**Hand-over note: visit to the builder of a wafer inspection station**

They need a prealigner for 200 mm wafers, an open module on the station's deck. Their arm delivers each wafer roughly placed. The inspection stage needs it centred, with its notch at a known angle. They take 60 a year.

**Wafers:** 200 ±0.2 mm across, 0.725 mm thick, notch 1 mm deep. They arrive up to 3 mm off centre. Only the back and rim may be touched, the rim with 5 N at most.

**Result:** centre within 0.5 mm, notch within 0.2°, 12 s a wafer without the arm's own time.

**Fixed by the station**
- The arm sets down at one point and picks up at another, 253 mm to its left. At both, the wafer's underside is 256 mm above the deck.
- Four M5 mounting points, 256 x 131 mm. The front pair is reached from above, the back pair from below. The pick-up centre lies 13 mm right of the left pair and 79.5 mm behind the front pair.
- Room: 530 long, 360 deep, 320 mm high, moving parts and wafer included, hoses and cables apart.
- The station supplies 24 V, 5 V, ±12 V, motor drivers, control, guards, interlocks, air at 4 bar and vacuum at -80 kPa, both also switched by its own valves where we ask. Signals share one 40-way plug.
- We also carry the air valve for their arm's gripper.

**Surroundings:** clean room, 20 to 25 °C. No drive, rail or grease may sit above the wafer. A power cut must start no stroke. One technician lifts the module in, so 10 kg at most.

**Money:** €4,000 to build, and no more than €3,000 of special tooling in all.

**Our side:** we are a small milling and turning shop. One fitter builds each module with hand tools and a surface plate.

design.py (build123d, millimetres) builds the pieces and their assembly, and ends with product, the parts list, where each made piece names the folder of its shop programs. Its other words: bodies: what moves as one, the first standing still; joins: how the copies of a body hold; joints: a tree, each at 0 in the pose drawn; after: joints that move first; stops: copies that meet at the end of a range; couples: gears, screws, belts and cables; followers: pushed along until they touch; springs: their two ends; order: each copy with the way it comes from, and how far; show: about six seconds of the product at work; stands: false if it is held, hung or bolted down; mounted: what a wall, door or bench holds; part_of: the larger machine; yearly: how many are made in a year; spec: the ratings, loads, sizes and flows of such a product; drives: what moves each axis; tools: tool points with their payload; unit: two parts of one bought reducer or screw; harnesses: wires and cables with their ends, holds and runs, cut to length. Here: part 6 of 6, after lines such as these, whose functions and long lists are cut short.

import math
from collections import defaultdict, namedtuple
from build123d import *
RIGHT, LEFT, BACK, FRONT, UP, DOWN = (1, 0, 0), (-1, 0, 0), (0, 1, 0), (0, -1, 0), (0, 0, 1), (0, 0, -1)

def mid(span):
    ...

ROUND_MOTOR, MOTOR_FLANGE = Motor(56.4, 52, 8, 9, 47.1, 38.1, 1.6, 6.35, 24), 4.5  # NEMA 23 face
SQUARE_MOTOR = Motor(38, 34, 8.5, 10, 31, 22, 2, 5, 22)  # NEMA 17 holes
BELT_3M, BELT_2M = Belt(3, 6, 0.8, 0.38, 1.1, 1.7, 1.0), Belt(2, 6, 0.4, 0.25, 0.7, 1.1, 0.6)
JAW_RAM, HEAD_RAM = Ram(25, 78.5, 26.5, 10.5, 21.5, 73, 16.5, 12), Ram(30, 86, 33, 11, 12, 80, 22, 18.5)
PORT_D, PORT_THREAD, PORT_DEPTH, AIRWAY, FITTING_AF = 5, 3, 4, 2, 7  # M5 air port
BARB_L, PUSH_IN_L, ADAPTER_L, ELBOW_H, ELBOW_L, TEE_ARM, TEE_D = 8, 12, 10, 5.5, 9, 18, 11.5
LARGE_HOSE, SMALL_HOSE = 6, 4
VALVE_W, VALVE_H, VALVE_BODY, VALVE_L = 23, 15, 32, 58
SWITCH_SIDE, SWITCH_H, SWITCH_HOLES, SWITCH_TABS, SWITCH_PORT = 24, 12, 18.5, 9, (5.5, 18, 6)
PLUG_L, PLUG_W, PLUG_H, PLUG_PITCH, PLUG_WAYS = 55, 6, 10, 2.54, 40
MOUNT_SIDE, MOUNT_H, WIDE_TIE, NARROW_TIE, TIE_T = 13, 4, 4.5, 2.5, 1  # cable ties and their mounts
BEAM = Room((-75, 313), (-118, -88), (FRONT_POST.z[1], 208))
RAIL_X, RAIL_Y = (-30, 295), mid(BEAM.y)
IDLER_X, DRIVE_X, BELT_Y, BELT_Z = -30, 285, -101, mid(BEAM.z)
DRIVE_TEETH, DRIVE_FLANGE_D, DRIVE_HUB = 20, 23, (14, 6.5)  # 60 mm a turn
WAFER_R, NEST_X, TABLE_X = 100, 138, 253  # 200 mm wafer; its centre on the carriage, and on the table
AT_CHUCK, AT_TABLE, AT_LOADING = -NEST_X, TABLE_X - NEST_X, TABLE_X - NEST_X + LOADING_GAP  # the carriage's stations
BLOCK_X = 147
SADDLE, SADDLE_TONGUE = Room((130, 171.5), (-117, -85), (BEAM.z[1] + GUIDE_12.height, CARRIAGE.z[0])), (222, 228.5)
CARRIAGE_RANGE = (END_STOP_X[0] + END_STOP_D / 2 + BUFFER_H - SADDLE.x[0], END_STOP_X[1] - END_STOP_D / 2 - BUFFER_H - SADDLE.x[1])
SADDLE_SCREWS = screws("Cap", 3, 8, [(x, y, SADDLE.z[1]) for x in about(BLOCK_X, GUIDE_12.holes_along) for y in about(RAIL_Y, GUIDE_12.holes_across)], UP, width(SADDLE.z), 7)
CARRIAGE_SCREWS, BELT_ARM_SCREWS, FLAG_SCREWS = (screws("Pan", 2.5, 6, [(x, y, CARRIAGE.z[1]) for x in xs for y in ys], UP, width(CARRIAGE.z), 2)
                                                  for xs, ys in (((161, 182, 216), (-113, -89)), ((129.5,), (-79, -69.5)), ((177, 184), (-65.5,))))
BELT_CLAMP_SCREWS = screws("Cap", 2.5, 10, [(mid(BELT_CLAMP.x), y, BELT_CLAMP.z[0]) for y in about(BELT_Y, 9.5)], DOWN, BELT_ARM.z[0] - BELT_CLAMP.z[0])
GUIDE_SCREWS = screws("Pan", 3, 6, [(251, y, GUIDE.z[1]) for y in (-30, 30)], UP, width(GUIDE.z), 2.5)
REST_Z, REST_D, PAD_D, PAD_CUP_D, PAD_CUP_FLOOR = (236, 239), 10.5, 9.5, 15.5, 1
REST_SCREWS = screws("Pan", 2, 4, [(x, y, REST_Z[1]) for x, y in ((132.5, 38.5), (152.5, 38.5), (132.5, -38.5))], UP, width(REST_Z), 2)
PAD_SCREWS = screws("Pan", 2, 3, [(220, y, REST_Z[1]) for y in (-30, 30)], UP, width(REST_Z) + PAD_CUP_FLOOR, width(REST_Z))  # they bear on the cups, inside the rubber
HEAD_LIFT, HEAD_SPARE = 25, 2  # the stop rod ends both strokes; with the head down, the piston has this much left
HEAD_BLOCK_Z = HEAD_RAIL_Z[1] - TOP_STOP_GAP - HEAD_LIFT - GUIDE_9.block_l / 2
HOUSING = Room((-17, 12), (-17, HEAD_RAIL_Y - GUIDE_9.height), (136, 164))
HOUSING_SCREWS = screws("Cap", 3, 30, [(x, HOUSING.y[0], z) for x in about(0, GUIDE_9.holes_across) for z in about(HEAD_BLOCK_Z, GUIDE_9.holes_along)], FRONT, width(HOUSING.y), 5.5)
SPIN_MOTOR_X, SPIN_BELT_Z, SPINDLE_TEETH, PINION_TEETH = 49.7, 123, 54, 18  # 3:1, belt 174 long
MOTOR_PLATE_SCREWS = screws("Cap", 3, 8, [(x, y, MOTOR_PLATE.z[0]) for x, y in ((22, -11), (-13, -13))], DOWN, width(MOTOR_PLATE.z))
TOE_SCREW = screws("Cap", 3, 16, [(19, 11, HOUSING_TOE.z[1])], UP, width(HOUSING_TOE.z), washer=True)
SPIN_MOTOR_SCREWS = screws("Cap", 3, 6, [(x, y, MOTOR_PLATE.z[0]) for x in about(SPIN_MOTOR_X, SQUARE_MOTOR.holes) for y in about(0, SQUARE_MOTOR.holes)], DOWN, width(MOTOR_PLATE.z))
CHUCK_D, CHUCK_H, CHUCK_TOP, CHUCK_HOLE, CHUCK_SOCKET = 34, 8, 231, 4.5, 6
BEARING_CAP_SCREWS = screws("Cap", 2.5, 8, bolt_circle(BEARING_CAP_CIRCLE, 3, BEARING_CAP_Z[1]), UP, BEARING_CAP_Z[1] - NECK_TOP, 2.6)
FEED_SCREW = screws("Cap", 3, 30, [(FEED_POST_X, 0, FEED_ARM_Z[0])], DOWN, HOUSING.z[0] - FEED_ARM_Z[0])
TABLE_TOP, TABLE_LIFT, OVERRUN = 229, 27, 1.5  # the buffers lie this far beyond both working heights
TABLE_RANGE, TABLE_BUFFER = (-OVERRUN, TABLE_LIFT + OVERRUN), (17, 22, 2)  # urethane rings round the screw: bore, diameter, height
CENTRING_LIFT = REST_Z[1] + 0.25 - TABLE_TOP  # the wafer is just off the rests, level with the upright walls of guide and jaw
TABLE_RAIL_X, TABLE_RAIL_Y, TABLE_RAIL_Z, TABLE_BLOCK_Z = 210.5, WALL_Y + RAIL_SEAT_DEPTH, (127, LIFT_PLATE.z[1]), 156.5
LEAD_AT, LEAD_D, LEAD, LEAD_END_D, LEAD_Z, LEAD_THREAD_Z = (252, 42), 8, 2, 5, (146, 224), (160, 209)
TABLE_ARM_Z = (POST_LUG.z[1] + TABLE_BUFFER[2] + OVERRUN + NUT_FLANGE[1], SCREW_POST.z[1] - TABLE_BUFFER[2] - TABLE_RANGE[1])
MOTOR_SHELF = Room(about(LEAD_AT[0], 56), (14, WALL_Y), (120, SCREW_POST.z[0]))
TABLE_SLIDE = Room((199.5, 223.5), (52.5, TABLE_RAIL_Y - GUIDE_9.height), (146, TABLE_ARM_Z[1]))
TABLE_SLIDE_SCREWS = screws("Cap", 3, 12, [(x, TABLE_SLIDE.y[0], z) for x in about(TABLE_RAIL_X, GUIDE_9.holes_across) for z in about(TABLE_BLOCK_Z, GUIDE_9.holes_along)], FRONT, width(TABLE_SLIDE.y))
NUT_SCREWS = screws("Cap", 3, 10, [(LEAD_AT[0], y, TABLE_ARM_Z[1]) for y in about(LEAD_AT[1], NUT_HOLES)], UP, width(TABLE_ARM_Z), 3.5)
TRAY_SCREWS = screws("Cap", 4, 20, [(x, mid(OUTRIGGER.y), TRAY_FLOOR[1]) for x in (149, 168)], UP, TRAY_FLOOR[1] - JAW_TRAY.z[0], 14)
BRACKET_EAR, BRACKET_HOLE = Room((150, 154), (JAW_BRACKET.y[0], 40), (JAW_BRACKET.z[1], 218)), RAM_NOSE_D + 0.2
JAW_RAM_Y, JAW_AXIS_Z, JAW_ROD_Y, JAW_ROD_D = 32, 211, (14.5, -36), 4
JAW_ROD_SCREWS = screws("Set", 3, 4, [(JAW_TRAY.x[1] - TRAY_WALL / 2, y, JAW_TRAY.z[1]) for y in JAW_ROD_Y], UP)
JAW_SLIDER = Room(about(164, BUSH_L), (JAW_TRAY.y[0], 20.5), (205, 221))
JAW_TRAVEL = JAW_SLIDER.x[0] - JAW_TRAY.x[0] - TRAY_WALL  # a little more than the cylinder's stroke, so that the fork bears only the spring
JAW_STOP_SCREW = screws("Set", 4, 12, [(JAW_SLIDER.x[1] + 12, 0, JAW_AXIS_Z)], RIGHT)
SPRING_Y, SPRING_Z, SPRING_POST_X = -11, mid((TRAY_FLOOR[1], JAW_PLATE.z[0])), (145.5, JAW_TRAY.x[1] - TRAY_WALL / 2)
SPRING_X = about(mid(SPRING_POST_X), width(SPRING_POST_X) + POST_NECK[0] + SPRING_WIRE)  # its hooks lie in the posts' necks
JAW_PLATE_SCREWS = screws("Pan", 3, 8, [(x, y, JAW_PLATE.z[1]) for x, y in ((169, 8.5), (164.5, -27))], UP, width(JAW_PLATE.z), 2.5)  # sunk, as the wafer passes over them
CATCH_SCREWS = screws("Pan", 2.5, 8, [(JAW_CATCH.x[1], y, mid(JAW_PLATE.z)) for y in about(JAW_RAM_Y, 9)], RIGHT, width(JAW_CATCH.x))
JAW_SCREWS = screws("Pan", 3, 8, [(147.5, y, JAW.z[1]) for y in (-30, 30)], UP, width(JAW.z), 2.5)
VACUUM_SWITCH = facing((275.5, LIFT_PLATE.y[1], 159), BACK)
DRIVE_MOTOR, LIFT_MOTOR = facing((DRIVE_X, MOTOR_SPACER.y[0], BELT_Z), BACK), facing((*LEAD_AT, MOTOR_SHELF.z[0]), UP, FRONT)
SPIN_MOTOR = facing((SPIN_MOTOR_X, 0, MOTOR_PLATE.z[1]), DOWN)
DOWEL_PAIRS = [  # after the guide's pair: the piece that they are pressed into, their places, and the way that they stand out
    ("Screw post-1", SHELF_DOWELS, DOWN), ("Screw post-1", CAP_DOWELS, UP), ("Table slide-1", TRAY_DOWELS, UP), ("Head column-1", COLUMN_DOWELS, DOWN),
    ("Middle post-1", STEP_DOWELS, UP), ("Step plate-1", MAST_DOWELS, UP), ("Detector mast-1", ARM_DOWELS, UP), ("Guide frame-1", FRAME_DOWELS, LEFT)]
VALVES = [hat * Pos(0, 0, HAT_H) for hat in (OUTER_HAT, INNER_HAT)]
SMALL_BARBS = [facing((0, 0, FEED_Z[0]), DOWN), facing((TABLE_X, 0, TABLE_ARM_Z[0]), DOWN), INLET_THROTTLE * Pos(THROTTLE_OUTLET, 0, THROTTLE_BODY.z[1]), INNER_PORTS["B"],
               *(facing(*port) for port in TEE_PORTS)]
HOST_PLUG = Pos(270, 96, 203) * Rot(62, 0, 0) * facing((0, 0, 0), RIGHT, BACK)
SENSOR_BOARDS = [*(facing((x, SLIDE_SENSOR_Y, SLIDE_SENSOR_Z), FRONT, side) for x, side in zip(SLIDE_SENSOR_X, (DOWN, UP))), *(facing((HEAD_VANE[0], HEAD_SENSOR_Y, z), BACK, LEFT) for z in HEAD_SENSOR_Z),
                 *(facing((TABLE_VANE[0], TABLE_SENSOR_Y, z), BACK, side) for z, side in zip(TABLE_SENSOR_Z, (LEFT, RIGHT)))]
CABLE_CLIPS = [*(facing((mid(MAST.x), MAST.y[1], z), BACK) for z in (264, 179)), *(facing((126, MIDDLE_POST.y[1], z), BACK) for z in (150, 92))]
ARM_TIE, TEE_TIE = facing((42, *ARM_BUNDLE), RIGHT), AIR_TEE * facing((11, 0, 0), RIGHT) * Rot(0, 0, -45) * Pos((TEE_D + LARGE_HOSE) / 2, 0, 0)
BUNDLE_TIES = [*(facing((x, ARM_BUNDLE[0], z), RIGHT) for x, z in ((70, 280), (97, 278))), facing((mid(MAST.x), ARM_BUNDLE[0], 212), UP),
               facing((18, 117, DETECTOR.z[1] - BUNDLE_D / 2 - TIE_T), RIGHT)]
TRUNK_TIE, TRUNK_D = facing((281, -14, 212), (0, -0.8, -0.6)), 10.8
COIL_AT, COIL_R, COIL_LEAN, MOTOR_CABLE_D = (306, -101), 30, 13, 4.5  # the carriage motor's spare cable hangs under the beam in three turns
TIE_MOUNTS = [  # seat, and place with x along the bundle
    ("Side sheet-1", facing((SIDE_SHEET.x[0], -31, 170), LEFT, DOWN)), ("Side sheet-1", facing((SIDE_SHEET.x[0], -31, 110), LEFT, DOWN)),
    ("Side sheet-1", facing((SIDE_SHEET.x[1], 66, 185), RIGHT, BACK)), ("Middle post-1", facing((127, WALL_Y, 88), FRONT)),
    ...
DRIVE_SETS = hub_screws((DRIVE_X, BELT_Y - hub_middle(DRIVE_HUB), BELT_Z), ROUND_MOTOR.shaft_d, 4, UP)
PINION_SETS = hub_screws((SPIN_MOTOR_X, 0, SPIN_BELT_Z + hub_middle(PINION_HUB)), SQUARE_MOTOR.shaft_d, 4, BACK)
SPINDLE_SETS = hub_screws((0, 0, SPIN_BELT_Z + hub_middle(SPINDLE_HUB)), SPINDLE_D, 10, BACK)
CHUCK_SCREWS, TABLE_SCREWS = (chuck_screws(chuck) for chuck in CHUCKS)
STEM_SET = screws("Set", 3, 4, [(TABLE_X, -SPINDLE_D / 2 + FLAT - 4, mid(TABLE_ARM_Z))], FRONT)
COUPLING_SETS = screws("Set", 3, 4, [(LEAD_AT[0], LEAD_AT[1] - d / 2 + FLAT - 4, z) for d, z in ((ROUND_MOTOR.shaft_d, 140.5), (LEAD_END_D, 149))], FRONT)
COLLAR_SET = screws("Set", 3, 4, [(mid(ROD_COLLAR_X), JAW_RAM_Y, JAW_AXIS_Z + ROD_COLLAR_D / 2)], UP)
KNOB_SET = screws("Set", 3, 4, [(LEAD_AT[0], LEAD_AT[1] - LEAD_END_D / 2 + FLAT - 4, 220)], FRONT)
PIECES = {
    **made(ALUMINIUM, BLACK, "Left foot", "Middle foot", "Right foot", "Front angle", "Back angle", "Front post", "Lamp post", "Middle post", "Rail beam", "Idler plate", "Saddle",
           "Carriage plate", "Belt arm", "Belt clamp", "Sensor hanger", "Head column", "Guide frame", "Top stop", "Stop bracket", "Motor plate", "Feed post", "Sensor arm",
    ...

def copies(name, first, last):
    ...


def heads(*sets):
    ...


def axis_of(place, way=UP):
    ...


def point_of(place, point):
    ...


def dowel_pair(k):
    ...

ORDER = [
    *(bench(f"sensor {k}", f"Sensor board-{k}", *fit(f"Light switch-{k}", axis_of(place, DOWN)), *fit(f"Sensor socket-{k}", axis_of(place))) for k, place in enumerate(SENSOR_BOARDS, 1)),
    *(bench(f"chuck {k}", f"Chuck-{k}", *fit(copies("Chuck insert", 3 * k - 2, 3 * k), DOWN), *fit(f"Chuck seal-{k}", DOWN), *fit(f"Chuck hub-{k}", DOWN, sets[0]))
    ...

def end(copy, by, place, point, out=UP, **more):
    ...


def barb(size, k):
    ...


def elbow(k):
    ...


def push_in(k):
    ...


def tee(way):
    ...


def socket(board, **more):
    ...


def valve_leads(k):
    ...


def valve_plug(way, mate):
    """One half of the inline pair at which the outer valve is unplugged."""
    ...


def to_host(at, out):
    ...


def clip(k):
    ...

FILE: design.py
def tie(k, bundle, side=0):
    """A bundle on a tie mount; two that share the tie lie on its sides -1 and 1."""
    place = TIE_MOUNTS[k - 1][1]
    return {"tie": f"Tie mount-{k}", "at": point_of(place, (0, side * (bundle / 2 + 0.1), MOUNT_H + bundle / 2)), "along": axis_of(place, RIGHT)}


def strap(copy, place):
    return {"by": copy, "at": point_of(place, (0, 0, 0)), "along": axis_of(place)}


def hose(name, colour, d, start, run, finish, **holds):
    size = {SMALL_HOSE: "4x2.5", LARGE_HOSE: "6x4"}[d]
    return {"name": name, "ends": {"a": start, "b": finish}, "holds": holds, "runs": [["a", *run, "b"]], "cables": [{"kind": f"{colour} PU hose {size}", "d": d, "from": "a", "to": "b"}]}


def twisted(*via, **more):
    return {"via": list(via), "cover": "twisted", **more}


def motor_leads(size, amps):
    colours = {"A": "black", "A common": "yellow", "A back": "green", "B": "red", "B common": "white", "B back": "blue"}
    return [[net, f"motor.{k}", f"host.{k}", f"{size} {colour}", amps] for k, (net, colour) in enumerate(colours.items(), 1)]


SENSOR_NETS = ("AT_CHUCK", "AT_TABLE", "HEAD_DOWN", "HEAD_UP", "TABLE_DOWN", "TABLE_UP")
DETECTOR_NETS = [("+12V", "red"), ("AGND", "brown"), ("-12V", "blue"), ("AGND", "brown"),
                 *(wire for k, colour in enumerate(("white", "blue") * 3, 1) for wire in ((f"EDGE{k}", colour), ("AGND", "red")))]
HOST_PINS = [  # net, far end, colour and amps of pin 1 onward
    *((net, f"detector.{k}", colour, 0.05) for k, (net, colour) in enumerate(DETECTOR_NETS, 1)),
    *((net, f"s{k}.{pin}", colour, 0.02) for k, signal in enumerate(SENSOR_NETS, 1) for pin, (net, colour) in enumerate((("+5V", "red"), (f"{signal}>OUT", "white"), ("GND", "blue")), 1)),
    ("+24V", "switch.1", "blue", 0.01), ("VACUUM_OK", "switch.2", "black", 0.01),
    *((net, f"{valve}.{pin}", colour, 0.09) for valve in ("outer", "inner") for pin, (net, colour) in enumerate(((f"{valve.upper()}_SET", "brown"), (f"{valve.upper()}_RESET", "black")), 1)),
]
COIL_DROPS = [1 + math.cos(k * math.pi / 4) for k in range(25)]  # in radii, at each eighth of a turn
COIL = [(COIL_AT[0] + COIL_R * math.sin(k * math.pi / 4), COIL_AT[1] + 0.6 * (k - 12) + COIL_LEAN * drop, BEAM.z[0] - MOUNT_H - MOTOR_CABLE_D / 2 - COIL_R * drop) for k, drop in enumerate(COIL_DROPS)]
HARNESSES = [
    hose("Air supply", "blue", LARGE_HOSE, tee(LEFT), [82, (120, 111, 10)], to_host((82, 141, 4), (0.7, -0.7, 0.1))),
    hose("Outer valve supply", "blue", LARGE_HOSE, barb("Large", 1), [174, (265, 100, 117), (275, 100, 92), (269, 100, 66), (252, 101, 46), (224, 102, 33)], tee(RIGHT)),
    hose("Inner valve supply", "blue", LARGE_HOSE, tee(UP), [168, (160, 97, 80), (163, 82, 110), (173, 62, 130), (191, 51, 136)], barb("Large", 5)),
    hose("Exhaust", "orange", LARGE_HOSE, barb("Large", 2), [175, (260, 112, 119), (266, 112, 97), (256, 112, 66), (236, 112, 43), (209, 112, 26), "tie", 96, (135, 120, 7)], to_host((96, 146, 4), (0.75, -0.65, 0.05)),
         tie=strap("Tee tie-1", TEE_TIE)),
    hose("Host jaw shut", "orange", LARGE_HOSE, barb("Large", 3), [345, (174, 98, 123), (165, 72, 114), (160, 25, 85), (148, -5, 58), (115, -12, 42), (40, 42, 42), "tie", 94, (-55, 55, 52)], to_host((-89, 52, 88), (0.6, 0, -0.8)), tie=tie(9, 6)),
    hose("Host jaw open", "orange", LARGE_HOSE, barb("Large", 4), [355, (179, 89, 122), (172, 68, 106), (169, 22, 74), (155, -10, 46), (115, -18, 30), (40, 42, 28), "tie", 104, (-55, 53, 42)], to_host((-88, 44, 88), (0.55, 0.1, -0.8)), tie=tie(10, 6)),
    hose("Jaw shut", "black", SMALL_HOSE, elbow(1), [158, (65, 69, 190), (61, 68, 169), (64, 66, 137), (72, 64, 107), (84, 59, 80), "tie", 185, (86, 50, 32), (74, 24, 18), (45, -10, 20), (10, -33, 15)], push_in(6), tie=tie(19, SMALL_HOSE, -1)),
    hose("Jaw open", "black", SMALL_HOSE, elbow(2), [163, (102, 69, 198), (93, 68, 171), (90, 66, 141), (90, 63, 105), "tie", 200, (92, 50, 32), (84, 22, 18), (52, -18, 22), (12, -46, 16)], push_in(7), tie=tie(19, SMALL_HOSE, 1)),
    hose("Head down", "black", SMALL_HOSE, elbow(3), [335, (-34, -32, 102), (-18, -48, 78), (8, -56, 58), (45, -32, 56), (85, -8, 60), (125, 8, 58), (175, 32, 40), (203, 51, 48)], barb("Small", 4)),
    hose("Head up", "black", SMALL_HOSE, elbow(4), [300, (-15, -44, 58), (20, -34, 52), (70, -18, 52), (115, -16, 54), (165, 8, 30), (198, 31, 22)], barb("Small", 3)),
    hose("Chuck vacuum", "clear", SMALL_HOSE, barb("Small", 1), [170, (6, 0, 82), (28, 0, 64), (44, -8, 44), (34, -18, 20), (5, -21, 14)], push_in(5)),
    hose("Table vacuum feed", "orange", SMALL_HOSE, push_in(8), [222, (5, -59, 12), (35, -34, 12), (58, -10, 14), (78, -9, 19), (75, -27, 37), (58, -42, 56), (62, -55, 70)], push_in(9)),
    hose("Table vacuum link", "clear", SMALL_HOSE, push_in(10), [200, (150, -52, 72), (180, -20, 80), (184, 40, 92), (173, 64, 90), (172, 79, 87)], barb("Small", 6)),
    hose("Table vacuum", "clear", SMALL_HOSE, barb("Small", 5), [168, (236, 87, 98), (224, 90, 112), (203, 90, 114), (184, 83, 110), (181, 60, 104), "tie", 142, (206, -12, 102), (230, -20, 112), (249, -6, 128)], barb("Small", 2),
         tie={"tie": "Valve coil-2", "at": point_of(VALVES[1], (5, VALVE_H / 2 + 2.2, VALVE_L - 5)), "along": FRONT}),
    hose("Vacuum switch line", "clear", SMALL_HOSE, barb("Small", 7), [115, (216, 84, 114), (237, 84, 114), (258, 86, 109), (275, 88, 113), (283, 87, 126)], end("Vacuum switch-1", "fitting", VACUUM_SWITCH, SWITCH_PORT, BACK)),
    {"name": "Main harness",
     "ends": {"host": end("Host plug-1", "Dupont 2x20", HOST_PLUG, (0, 0, PLUG_H), drawn="Host plug-1", row=axis_of(HOST_PLUG, LEFT), exit=(0.4, -0.8, 0.42)),
              "detector": socket("Detector board-1", exit=(0.9, 0.45, 0)),
              **{f"s{k}": socket(f"Sensor board-{k}") for k in range(1, len(SENSOR_BOARDS) + 1)},
              "switch": end("Vacuum switch-1", "spade 4.8", VACUUM_SWITCH, (-SWITCH_SIDE / 2 - 7, 0, SWITCH_PORT[2]), LEFT, row=UP, pitch=SWITCH_TABS),
              "outer": valve_plug(UP, "Outer valve leads.plug"), "inner": valve_leads(2)},
     "holds": {"upper": tie(1, 10.5), "lower": tie(2, 9.5), "outside": tie(3, 3), "post": tie(4, 8), "left post": tie(5, 3),
               "wall 1": tie(6, 3), "wall 2": tie(7, 3), "wall 3": tie(8, 3), "table": tie(13, 4), "arm tip": tie(14, 3), "arm side": tie(15, 3),
               "foot": tie(17, 8), "back wall": tie(18, 8), "corner": {"at": (276, -68, 70), "along": (0, -0.7, -0.7)},
               "arm": strap("Arm tie-1", ARM_TIE), "trunk": strap("Trunk tie-1", TRUNK_TIE), **{f"t{k}": strap(f"Bundle tie-{k}", place) for k, place in enumerate(BUNDLE_TIES, 1)},
               **{f"c{k}": clip(k) for k in range(1, len(CABLE_CLIPS) + 1)}},
     "runs": [{"via": ["host", 0, (287, 66, 218), (289, 45, 220), (288, 20, 220), (283, -3, 218), "trunk"], "dressed": True},  # twisted pairs that lie loose
              twisted("trunk", 48, (280, -28, 194), "upper", 61, "lower", 130, (279, -29, 60), (262, -25, 24), "foot", 140, (205, -14, 26), (190, 18, 52), (180, 48, 58), "back wall", 50,
                      "post", 66, (109, 68, 83), (111, 80, 74), (123, 85, 78), "c4", 58.5,
                      "c3", 60, (124, 98, 161), (121, 118, 163), "c2", 33.2, "t3", 52.2, "c1", 32, (113, 122, 277), "t2", 27.2, "t1", 28.2, "arm"),
              twisted("arm", 26, "t4"), ["t4", 27, "detector"],
              twisted("post", 102, (100, 58, 96), (60, 48, 103), (45, 45, 104), "s3"),
              twisted("post", 107, (100, 60, 101), (62, 52, 116), (47, 50, 128), "s4"),
              twisted("lower", 58, (281, -45, 88), "corner", 46, (270, -83, 48), "wall 3", 125.5, "wall 2", 174.5, "wall 1", 68, (-55, -86, 52), (-52, -88, 75), "left post", 62, (-46, -95, 125), (-32, -103, 138), "s1"),
              twisted("corner", 100, (281, -80, 72), (284, -104, 95), (294, -106, 130), "s2"),
              twisted("upper", 60, (283, -26, 150), "table"),
              twisted("table", 62, (283, 35, 139), (277, 53, 135), "s5"),
              twisted("table", 0, (286, 30, 146), (286, 46, 165), (286, 48, 202), (276, 48, 212), (275, 47, 224), (275, 59, 224), "s6", dressed=True),  # stays under the wafer
              twisted("upper", 140, (276, -36, 158), (250, -42, 172), (205, -47, 196), (186, -45, 199), "arm tip", 29, "arm side", 100, (187, -6, 150), (202, 12, 124), "inner"),
              twisted("lower", 230, (284, -42, 104), (298, -60, 118), (325, -76, 125), (344, -56, 127), (329, -15, 150), (325, 25, 165), (305, 50, 182), "outside"),
              twisted("outside", 42, (299, 77, 180), (301, 77, 165), "outer"),
              twisted("outside", 142, (299, 86, 178), (294, 94, 140), (276, 93, 125), (256, 90, 131), (240, 88, 142), "switch")],
     "wires": [[net, f"host.{k}", to, f"AWG24 {colour}", amps] for k, (net, to, colour, amps) in enumerate(HOST_PINS, 1)]},
    {"name": "Outer valve leads", "ends": {"plug": valve_plug(DOWN, "Main harness.outer"), "valve": valve_leads(1)}, "holds": {"plate": tie(11, 3)},
     "runs": [twisted("plug", 52, (316, 79, 116), (300, 85, 110), "plate", 84, (262, 93, 106), (240, 112, 112), (233, 125, 120), "valve")],
     "wires": [["OUTER_SET", "plug.1", "valve.1", "AWG24 brown", 0.09], ["OUTER_RESET", "plug.2", "valve.2", "AWG24 black", 0.09]]},
    {"name": "Lamp pair", "ends": {"lamp": socket("Lamp board-1"), "host": to_host((-70, 118, 177), (0.9, 0, 0.4))},
     "runs": [twisted("lamp", 80, (-14, 117, 211), (-27, 118, 205), (-42, 118, 197), (-55, 118, 185), "host")],
     "wires": [["LAMP+", "lamp.1", "host.1", "AWG24 red", 0.05], ["LAMP-", "lamp.2", "host.2", "AWG24 black", 0.05]]},
    {"name": "Chuck motor leads",
     "ends": {"motor": end("Square motor case-1", "lead", SPIN_MOTOR, (0, -SQUARE_MOTOR.side / 2, 4 - SQUARE_MOTOR.length), FRONT), "host": to_host((170, 90, 57), (-0.92, 0, 0.38))},
     "holds": {"case": tie(16, 3), "step": tie(12, 3), "post": {"by": "tape", "on": "Middle post-1", "at": (117.5, 77, 108), "along": DOWN}},
     "runs": [["motor", 16, "case", 85, (74, 21, 167), (92, 7, 167), (108, 16, 163), "step", 72, (114, 70, 152), "post", 90, (116, 90, 88), (124, 93, 75), (141, 91, 69), "host"]],
     "wires": motor_leads("AWG26", 0.6)},
    {"name": "Carriage motor cable",
     "ends": {"motor": end("Round motor case-1", "lead", DRIVE_MOTOR, (0, ROUND_MOTOR.side / 2 - 0.2, 4.5 - ROUND_MOTOR.length), BACK), "host": to_host(COIL[24], LEFT)},
     "holds": {f"turn {k}": {"tie": f"Tie mount-{len(TIE_MOUNTS)}", "at": top, "along": LEFT} for k, top in enumerate(COIL[4::8], 1)},
     "runs": [["motor", 140, (285, -167, 134), (288, -153, 119), (298, -134, 112), (314, -119, 116), (324, -109, 132), "turn 1", 200, *COIL[5:12], "turn 2", 200, *COIL[13:20], "turn 3", 97, *COIL[21:24], "host"]],
     "cables": [{"kind": "black 6x0.25 cable", "d": MOTOR_CABLE_D, "from": "motor", "to": "host", "amps": 1.2}]},
    {"name": "Lift motor cable",
     "ends": {"motor": end("Round motor case-2", "lead", LIFT_MOTOR, (ROUND_MOTOR.side / 2 - 0.2, 0, 4.5 - ROUND_MOTOR.length), RIGHT), "host": to_host((290, -50, 13), LEFT)},
     "holds": {"foot": tie(20, MOTOR_CABLE_D)},
     "runs": [["motor", 120, (250, -12, 66), (246, -38, 44), (251, -49, 20), "foot", 18.2, "host"]],
     "cables": [{"kind": "black 6x0.25 cable", "d": MOTOR_CABLE_D, "from": "motor", "to": "host", "amps": 1.2}]},
]

WAFER_KG, CHUCK_TORQUE = 0.053, 0.18
LADEN_SPEED, LADEN_RAMP = 120, 0.2  # mm/s, seconds
product = {
    "name": "200 mm wafer prealigner",
    "yearly": 60,
    "part_of": "wafer inspection station",
    "stands": False,  # bolted to the station's deck
    "mounted": ["Left foot-1", "Middle foot-1", "Right foot-1"],
    "pieces": PIECES,
    "bodies": {
        "frame": ["Left foot-1"],
        "carriage": ["Carriage block-1", "Saddle-1", "Carriage plate-1", "Belt arm-1", "Belt clamp-1", "Carriage flag-1", "Wafer guide-1", *copies("Dowel", 1, 2), *copies("Wafer rest", 1, 3),
                     "Nut plate-1", *copies("Buffer", 1, 2), *copies("Pad cup", 1, 2), *copies("Grip pad", 1, 2),
                     *heads(SADDLE_SCREWS, CARRIAGE_SCREWS, BELT_ARM_SCREWS, FLAG_SCREWS, BELT_CLAMP_SCREWS, GUIDE_SCREWS, REST_SCREWS, PAD_SCREWS)],
        "drive rotor": ["Round motor shaft-1", "Drive pulley-1", *heads(*DRIVE_SETS)],
        "idler": ["Idler pulley-1", *copies("Small bearing outer", 1, 2)],
        "head": ["Spindle housing-1", "Head block-1", "Head cylinder rod-1", "Lock nut-2", "Rod cap-1", "Stop rod-1", "Head buffer-1", *copies("Spindle bearing outer", 1, 2), "Wave washer-1", "Bearing cap-1",
                 "Motor plate-1", "Square motor case-1", "Square motor stator-1", "Spindle belt-1", "Vacuum feed-1", "Feed seal-1", "Feed bush-1", "Feed post-1", "Small barb-1", "Tie mount-16",
                 *heads(HOUSING_SCREWS, BEARING_CAP_SCREWS, MOTOR_PLATE_SCREWS, TOE_SCREW, SPIN_MOTOR_SCREWS, FEED_SCREW)],
        "spindle": ["Spindle-1", "Chuck-1", "Chuck hub-1", *copies("Chuck insert", 1, 3), "Chuck seal-1", "Spindle pulley-1", *copies("Spindle bearing inner", 1, 2), *heads(*SPINDLE_SETS, *CHUCK_SCREWS)],
        "spin rotor": ["Square motor shaft-1", "Motor pulley-1", *heads(*PINION_SETS)],
        "jaw": ["Jaw slider-1", "Jaw bush-1", "Jaw plate-1", "Jaw catch-1", "Centring jaw-1", "Spring post-1", *heads(JAW_PLATE_SCREWS, CATCH_SCREWS, JAW_SCREWS)],
        "jaw piston": ["Jaw cylinder rod-1", "Rod collar-1", "Slide washer-1", *heads(COLLAR_SET)],
        "table": ["Table slide-1", "Table block-1", "Lead nut-1", "Table stem-1", "Chuck-2", "Chuck hub-2", *copies("Chuck insert", 4, 6), "Chuck seal-2", "Small barb-2",
                  "Jaw tray-1", *dowel_pair(2), *copies("Jaw rod", 1, 2), "Spring post-2", "Lock nut-1",
                  *heads(TABLE_SLIDE_SCREWS, NUT_SCREWS, STEM_SET, *TABLE_SCREWS, TRAY_SCREWS, JAW_ROD_SCREWS, JAW_STOP_SCREW)],
        "lift rotor": ["Lead screw-1", "Round motor shaft-2", "Coupling-1", "Hand disc-1", *copies("Lead bearing inner", 1, 2), *heads(COUPLING_SETS, KNOB_SET)],
    },
    "joins": [
        *([dowel, "Carriage plate-1", "press"] for dowel in copies("Dowel", 1, 2)),
        *([dowel, seat, "press"] for k, (seat, _, _) in enumerate(DOWEL_PAIRS) for dowel in dowel_pair(k)),
        *([insert, f"Chuck-{k}", "press"] for k in (1, 2) for insert in copies("Chuck insert", 3 * k - 2, 3 * k)),
        ["Feed bush-1", "Vacuum feed-1", "press"],
        ["Spring post-1", "Jaw plate-1", "press"],
        ["Spring post-2", "Jaw tray-1", "press"],
        ["Jaw bush-1", "Jaw slider-1", "glue"],  # retaining compound
        *([ring, "Idler pulley-1", "press"] for ring in copies("Small bearing outer", 1, 2)),
        *([ring, "Lead screw-1", "press"] for ring in copies("Lead bearing inner", 1, 2)),
        *([ring, "Spindle-1", "press"] for ring in copies("Spindle bearing inner", 1, 2)),
        *([f"{part}-{k}", f"Sensor board-{k}", "solder"] for k in range(1, len(SENSOR_BOARDS) + 1) for part in ("Light switch", "Sensor socket")),
        ["Lamp socket-1", "Lamp board-1", "solder"],
        ["Detector socket-1", "Detector board-1", "solder"],
        ["Rim photodiode-1", "Detector board-1", "solder"],
        ["Filter glass-1", "Detector body-1", "glue"],
        ["Table buffer-1", "Screw post-1", "glue"],
        ["Table buffer-2", "Post cap-1", "glue"],
        ["Slide washer-1", "Rod collar-1", "glue"],
        *([buffer, "Saddle-1", "glue"] for buffer in copies("Buffer", 1, 2)),
        *([f"Grip pad-{k}", f"Pad cup-{k}", "glue"] for k in (1, 2)),
        ["Motor tie-1", "Round motor stator-1", "tie"],
        ["Arm tie-1", "Upper arm-1", "tie"],
        ["Tee tie-1", "Push-in tee-1", "tie"],
        *([f"Cable clip-{k}", seat, "glue"] for k, seat in enumerate(("Detector mast-1", "Detector mast-1", "Middle post-1", "Middle post-1"), 1)),
        *([f"Hook clip-{k}", seat, "glue"] for k, seat in enumerate(("Lamp post-1", "Lamp post-1", "Lamp shelf-1"), 1)),
        *([f"Tie mount-{k}", seat, "glue"] for k, (seat, _) in enumerate(TIE_MOUNTS, 1)),
    ],
    "joints": [
        {"name": "carriage", "type": "slide", "on": "frame", "moves": "carriage", "at": [BLOCK_X, RAIL_Y, SADDLE.z[0]], "axis": RIGHT, "range": CARRIAGE_RANGE},
        {"name": "drive pulley", "type": "hinge", "on": "frame", "moves": "drive rotor", "at": [DRIVE_X, BELT_Y, BELT_Z], "axis": BACK},
        {"name": "idler", "type": "hinge", "on": "frame", "moves": "idler", "at": [IDLER_X, BELT_Y, BELT_Z], "axis": BACK},
        {"name": "head lift", "type": "slide", "on": "frame", "moves": "head", "at": [0, HOUSING.y[1], HEAD_BLOCK_Z], "axis": UP, "range": [0, HEAD_LIFT]},
        {"name": "chuck turn", "type": "hinge", "on": "head", "moves": "spindle", "at": [0, 0, SPIN_BELT_Z], "axis": UP},
        {"name": "spin motor", "type": "hinge", "on": "head", "moves": "spin rotor", "at": [SPIN_MOTOR_X, 0, SPIN_BELT_Z], "axis": UP},
        {"name": "jaw", "type": "slide", "on": "frame", "moves": "jaw piston", "at": [BRACKET_EAR.x[0], JAW_RAM_Y, JAW_AXIS_Z], "axis": RIGHT, "range": [-JAW_RAM.stroke, 0]},
        {"name": "jaw slide", "type": "slide", "on": "table", "moves": "jaw", "at": [mid(JAW_SLIDER.x), JAW_ROD_Y[0], JAW_AXIS_Z], "axis": RIGHT, "range": [-JAW_TRAVEL, 0]},
        {"name": "table lift", "type": "slide", "on": "frame", "moves": "table", "at": [TABLE_RAIL_X, TABLE_SLIDE.y[1], TABLE_BLOCK_Z], "axis": UP, "range": TABLE_RANGE,
         "after": {"carriage": AT_LOADING}},
        {"name": "lead screw", "type": "hinge", "on": "frame", "moves": "lift rotor", "at": [*LEAD_AT, TABLE_ARM_Z[0]], "axis": UP},
    ],
    "stops": [
        {"joint": "carriage", "at": CARRIAGE_RANGE[0], "between": ["Buffer-1", "End stop-1"]},
        {"joint": "carriage", "at": CARRIAGE_RANGE[1], "between": ["Buffer-2", "End stop-2"]},
        {"joint": "head lift", "at": 0, "between": ["Stop rod-1", "Stop bracket-1"]},
        {"joint": "head lift", "at": HEAD_LIFT, "between": ["Head buffer-1", "Stop bracket-1"]},
        *({"joint": "jaw", "at": at, "between": ["Jaw cylinder rod-1", "Jaw cylinder body-1"]} for at in (-JAW_RAM.stroke, 0)),
        {"joint": "jaw slide", "at": -JAW_TRAVEL, "between": ["Jaw slider-1", "Jaw tray-1"]},
        {"joint": "jaw slide", "at": 0, "between": ["Jaw slider-1", *heads(JAW_STOP_SCREW)]},
        {"joint": "table lift", "at": TABLE_RANGE[0], "between": ["Lead nut-1", "Table buffer-1"]},
        {"joint": "table lift", "at": TABLE_RANGE[1], "between": ["Table slide-1", "Table buffer-2"]},
    ],
    "couples": [
        {"follows": "drive pulley", "drive": "carriage", "ratio": 360 / (DRIVE_TEETH * BELT_3M.pitch), "between": ["Drive pulley-1", "Belt clamp-1"], "belt": "Carriage belt-1"},
        {"follows": "idler", "drive": "drive pulley", "ratio": 1, "between": ["Idler pulley-1", "Drive pulley-1"], "belt": "Carriage belt-1"},
        {"follows": "spin motor", "drive": "chuck turn", "ratio": SPINDLE_TEETH / PINION_TEETH, "between": ["Motor pulley-1", "Spindle pulley-1"], "belt": "Spindle belt-1"},
        {"follows": "lead screw", "drive": "table lift", "ratio": -360 / LEAD, "between": ["Lead screw-1", "Lead nut-1"], "unit": True},
    ],
    "followers": [{"joint": "jaw slide", "between": ["Jaw catch-1", "Slide washer-1"], "toward": 1}],
    "springs": [{"copy": "Jaw spring-1", "from": ["jaw", [SPRING_X[0], SPRING_Y, SPRING_Z]], "to": ["table", [SPRING_X[1], SPRING_Y, SPRING_Z]]}],
    # Steppers are rated at 60% or less of their holding torque at the set current; cylinders at 4 bar less a fifth for friction.
    # With a wafer on its pads, the carriage runs at LADEN_SPEED and is ramped at 0.6 m/s2 at most: in a dead stop the wafer slides 3 mm, and stays on.
    "drives": [
        {"joint": "carriage", "by": ["Round motor case-1", "Round motor shaft-1"], "rated": 30, "peak": 50, "speed": 300, "brake": False},
        {"joint": "head lift", "by": ["Head cylinder body-1", "Head cylinder rod-1"], "rated": 25, "peak": 31, "speed": 50, "brake": False},
        {"joint": "chuck turn", "by": ["Square motor case-1", "Square motor shaft-1"], "rated": CHUCK_TORQUE, "peak": 0.3, "speed": 360, "brake": False},
        {"joint": "jaw", "by": ["Jaw cylinder body-1", "Jaw cylinder rod-1"], "rated": 21, "peak": 26, "speed": 50, "brake": False},
        {"joint": "table lift", "by": ["Round motor case-2", "Round motor shaft-2"], "rated": 120, "peak": 250, "speed": 30, "brake": False},
    ],
    "tools": [
        {"on": "Chuck-1", "at": [0, 0, CHUCK_TOP], "payload_kg": WAFER_KG},
        {"on": "Carriage plate-1", "at": [NEST_X, 0, REST_Z[1]], "payload_kg": WAFER_KG},
        {"on": "Chuck-2", "at": [TABLE_X, 0, TABLE_TOP], "payload_kg": WAFER_KG},
    ],
    "harnesses": HARNESSES,
    "order": ORDER,
    # The table leaves its lower switch only with the carriage on its switch at the table, and the carriage leaves that switch only with the table down.
    "show": [
        {"move": {"carriage": AT_LOADING, "jaw": -JAW_RAM.stroke}, "seconds": 0.6},
        {"move": {"table lift": TABLE_LIFT}, "seconds": 0.9},  # the host's arm lays a wafer on the table, within 3 mm
        {"move": {"table lift": CENTRING_LIFT}, "seconds": 0.6},  # its vacuum goes off
        {"move": {"carriage": AT_TABLE, "jaw": 0}, "seconds": 0.5},  # guide and jaw centre it from both sides
        {"move": {"jaw": -JAW_RAM.stroke}, "seconds": 0.5},
        {"move": {"table lift": 0}, "seconds": 0.4},  # it lies on the carriage
        {"move": {"carriage": AT_CHUCK, "jaw": 0}, "seconds": round(TABLE_X / LADEN_SPEED + LADEN_RAMP, 1), "steady": True},
        {"move": {"head lift": HEAD_LIFT}, "seconds": 0.5},
        {"move": {"chuck turn": 360}, "seconds": 1.1},  # the notch is found, and the arm takes the wafer
        {"move": {"head lift": 0}, "seconds": 0.5},
        {"move": {"carriage": 0}, "seconds": 0.6},
    ],
    "spec": {
        "grams": 8500,
        "wafer": 200, "volts": 24, "watts": 30, "bar": 4, "rpm": 60, "range_c": [20, 25],
        "loads": [{"joint": "chuck turn", "newton_metres": CHUCK_TORQUE}, {"joint": "spin motor", "newton_metres": CHUCK_TORQUE * PINION_TEETH / SPINDLE_TEETH}],
        "flows": [{"of": "air", "bar": -0.8, "in": [x, 0, top - 1], "out": point_of(barb_place, (0, 0, BARB_L - 1)), "bore": AIRWAY}
                  for x, top, barb_place in zip((0, TABLE_X), (CHUCK_TOP, TABLE_TOP), SMALL_BARBS)],
        # Both chucks hold the wafer at its middle only, so that they pass through the carriage's cut-out.
        "mates": [["Chuck-1", "wafer chuck 200", [0, 0, CHUCK_TOP], UP], ["Chuck-2", "wafer chuck 200", [TABLE_X, 0, TABLE_TOP], UP],
                  ["Motor shelf-1", "NEMA 23 mount", [*LEAD_AT, MOTOR_SHELF.z[0]], DOWN]],
    },
}
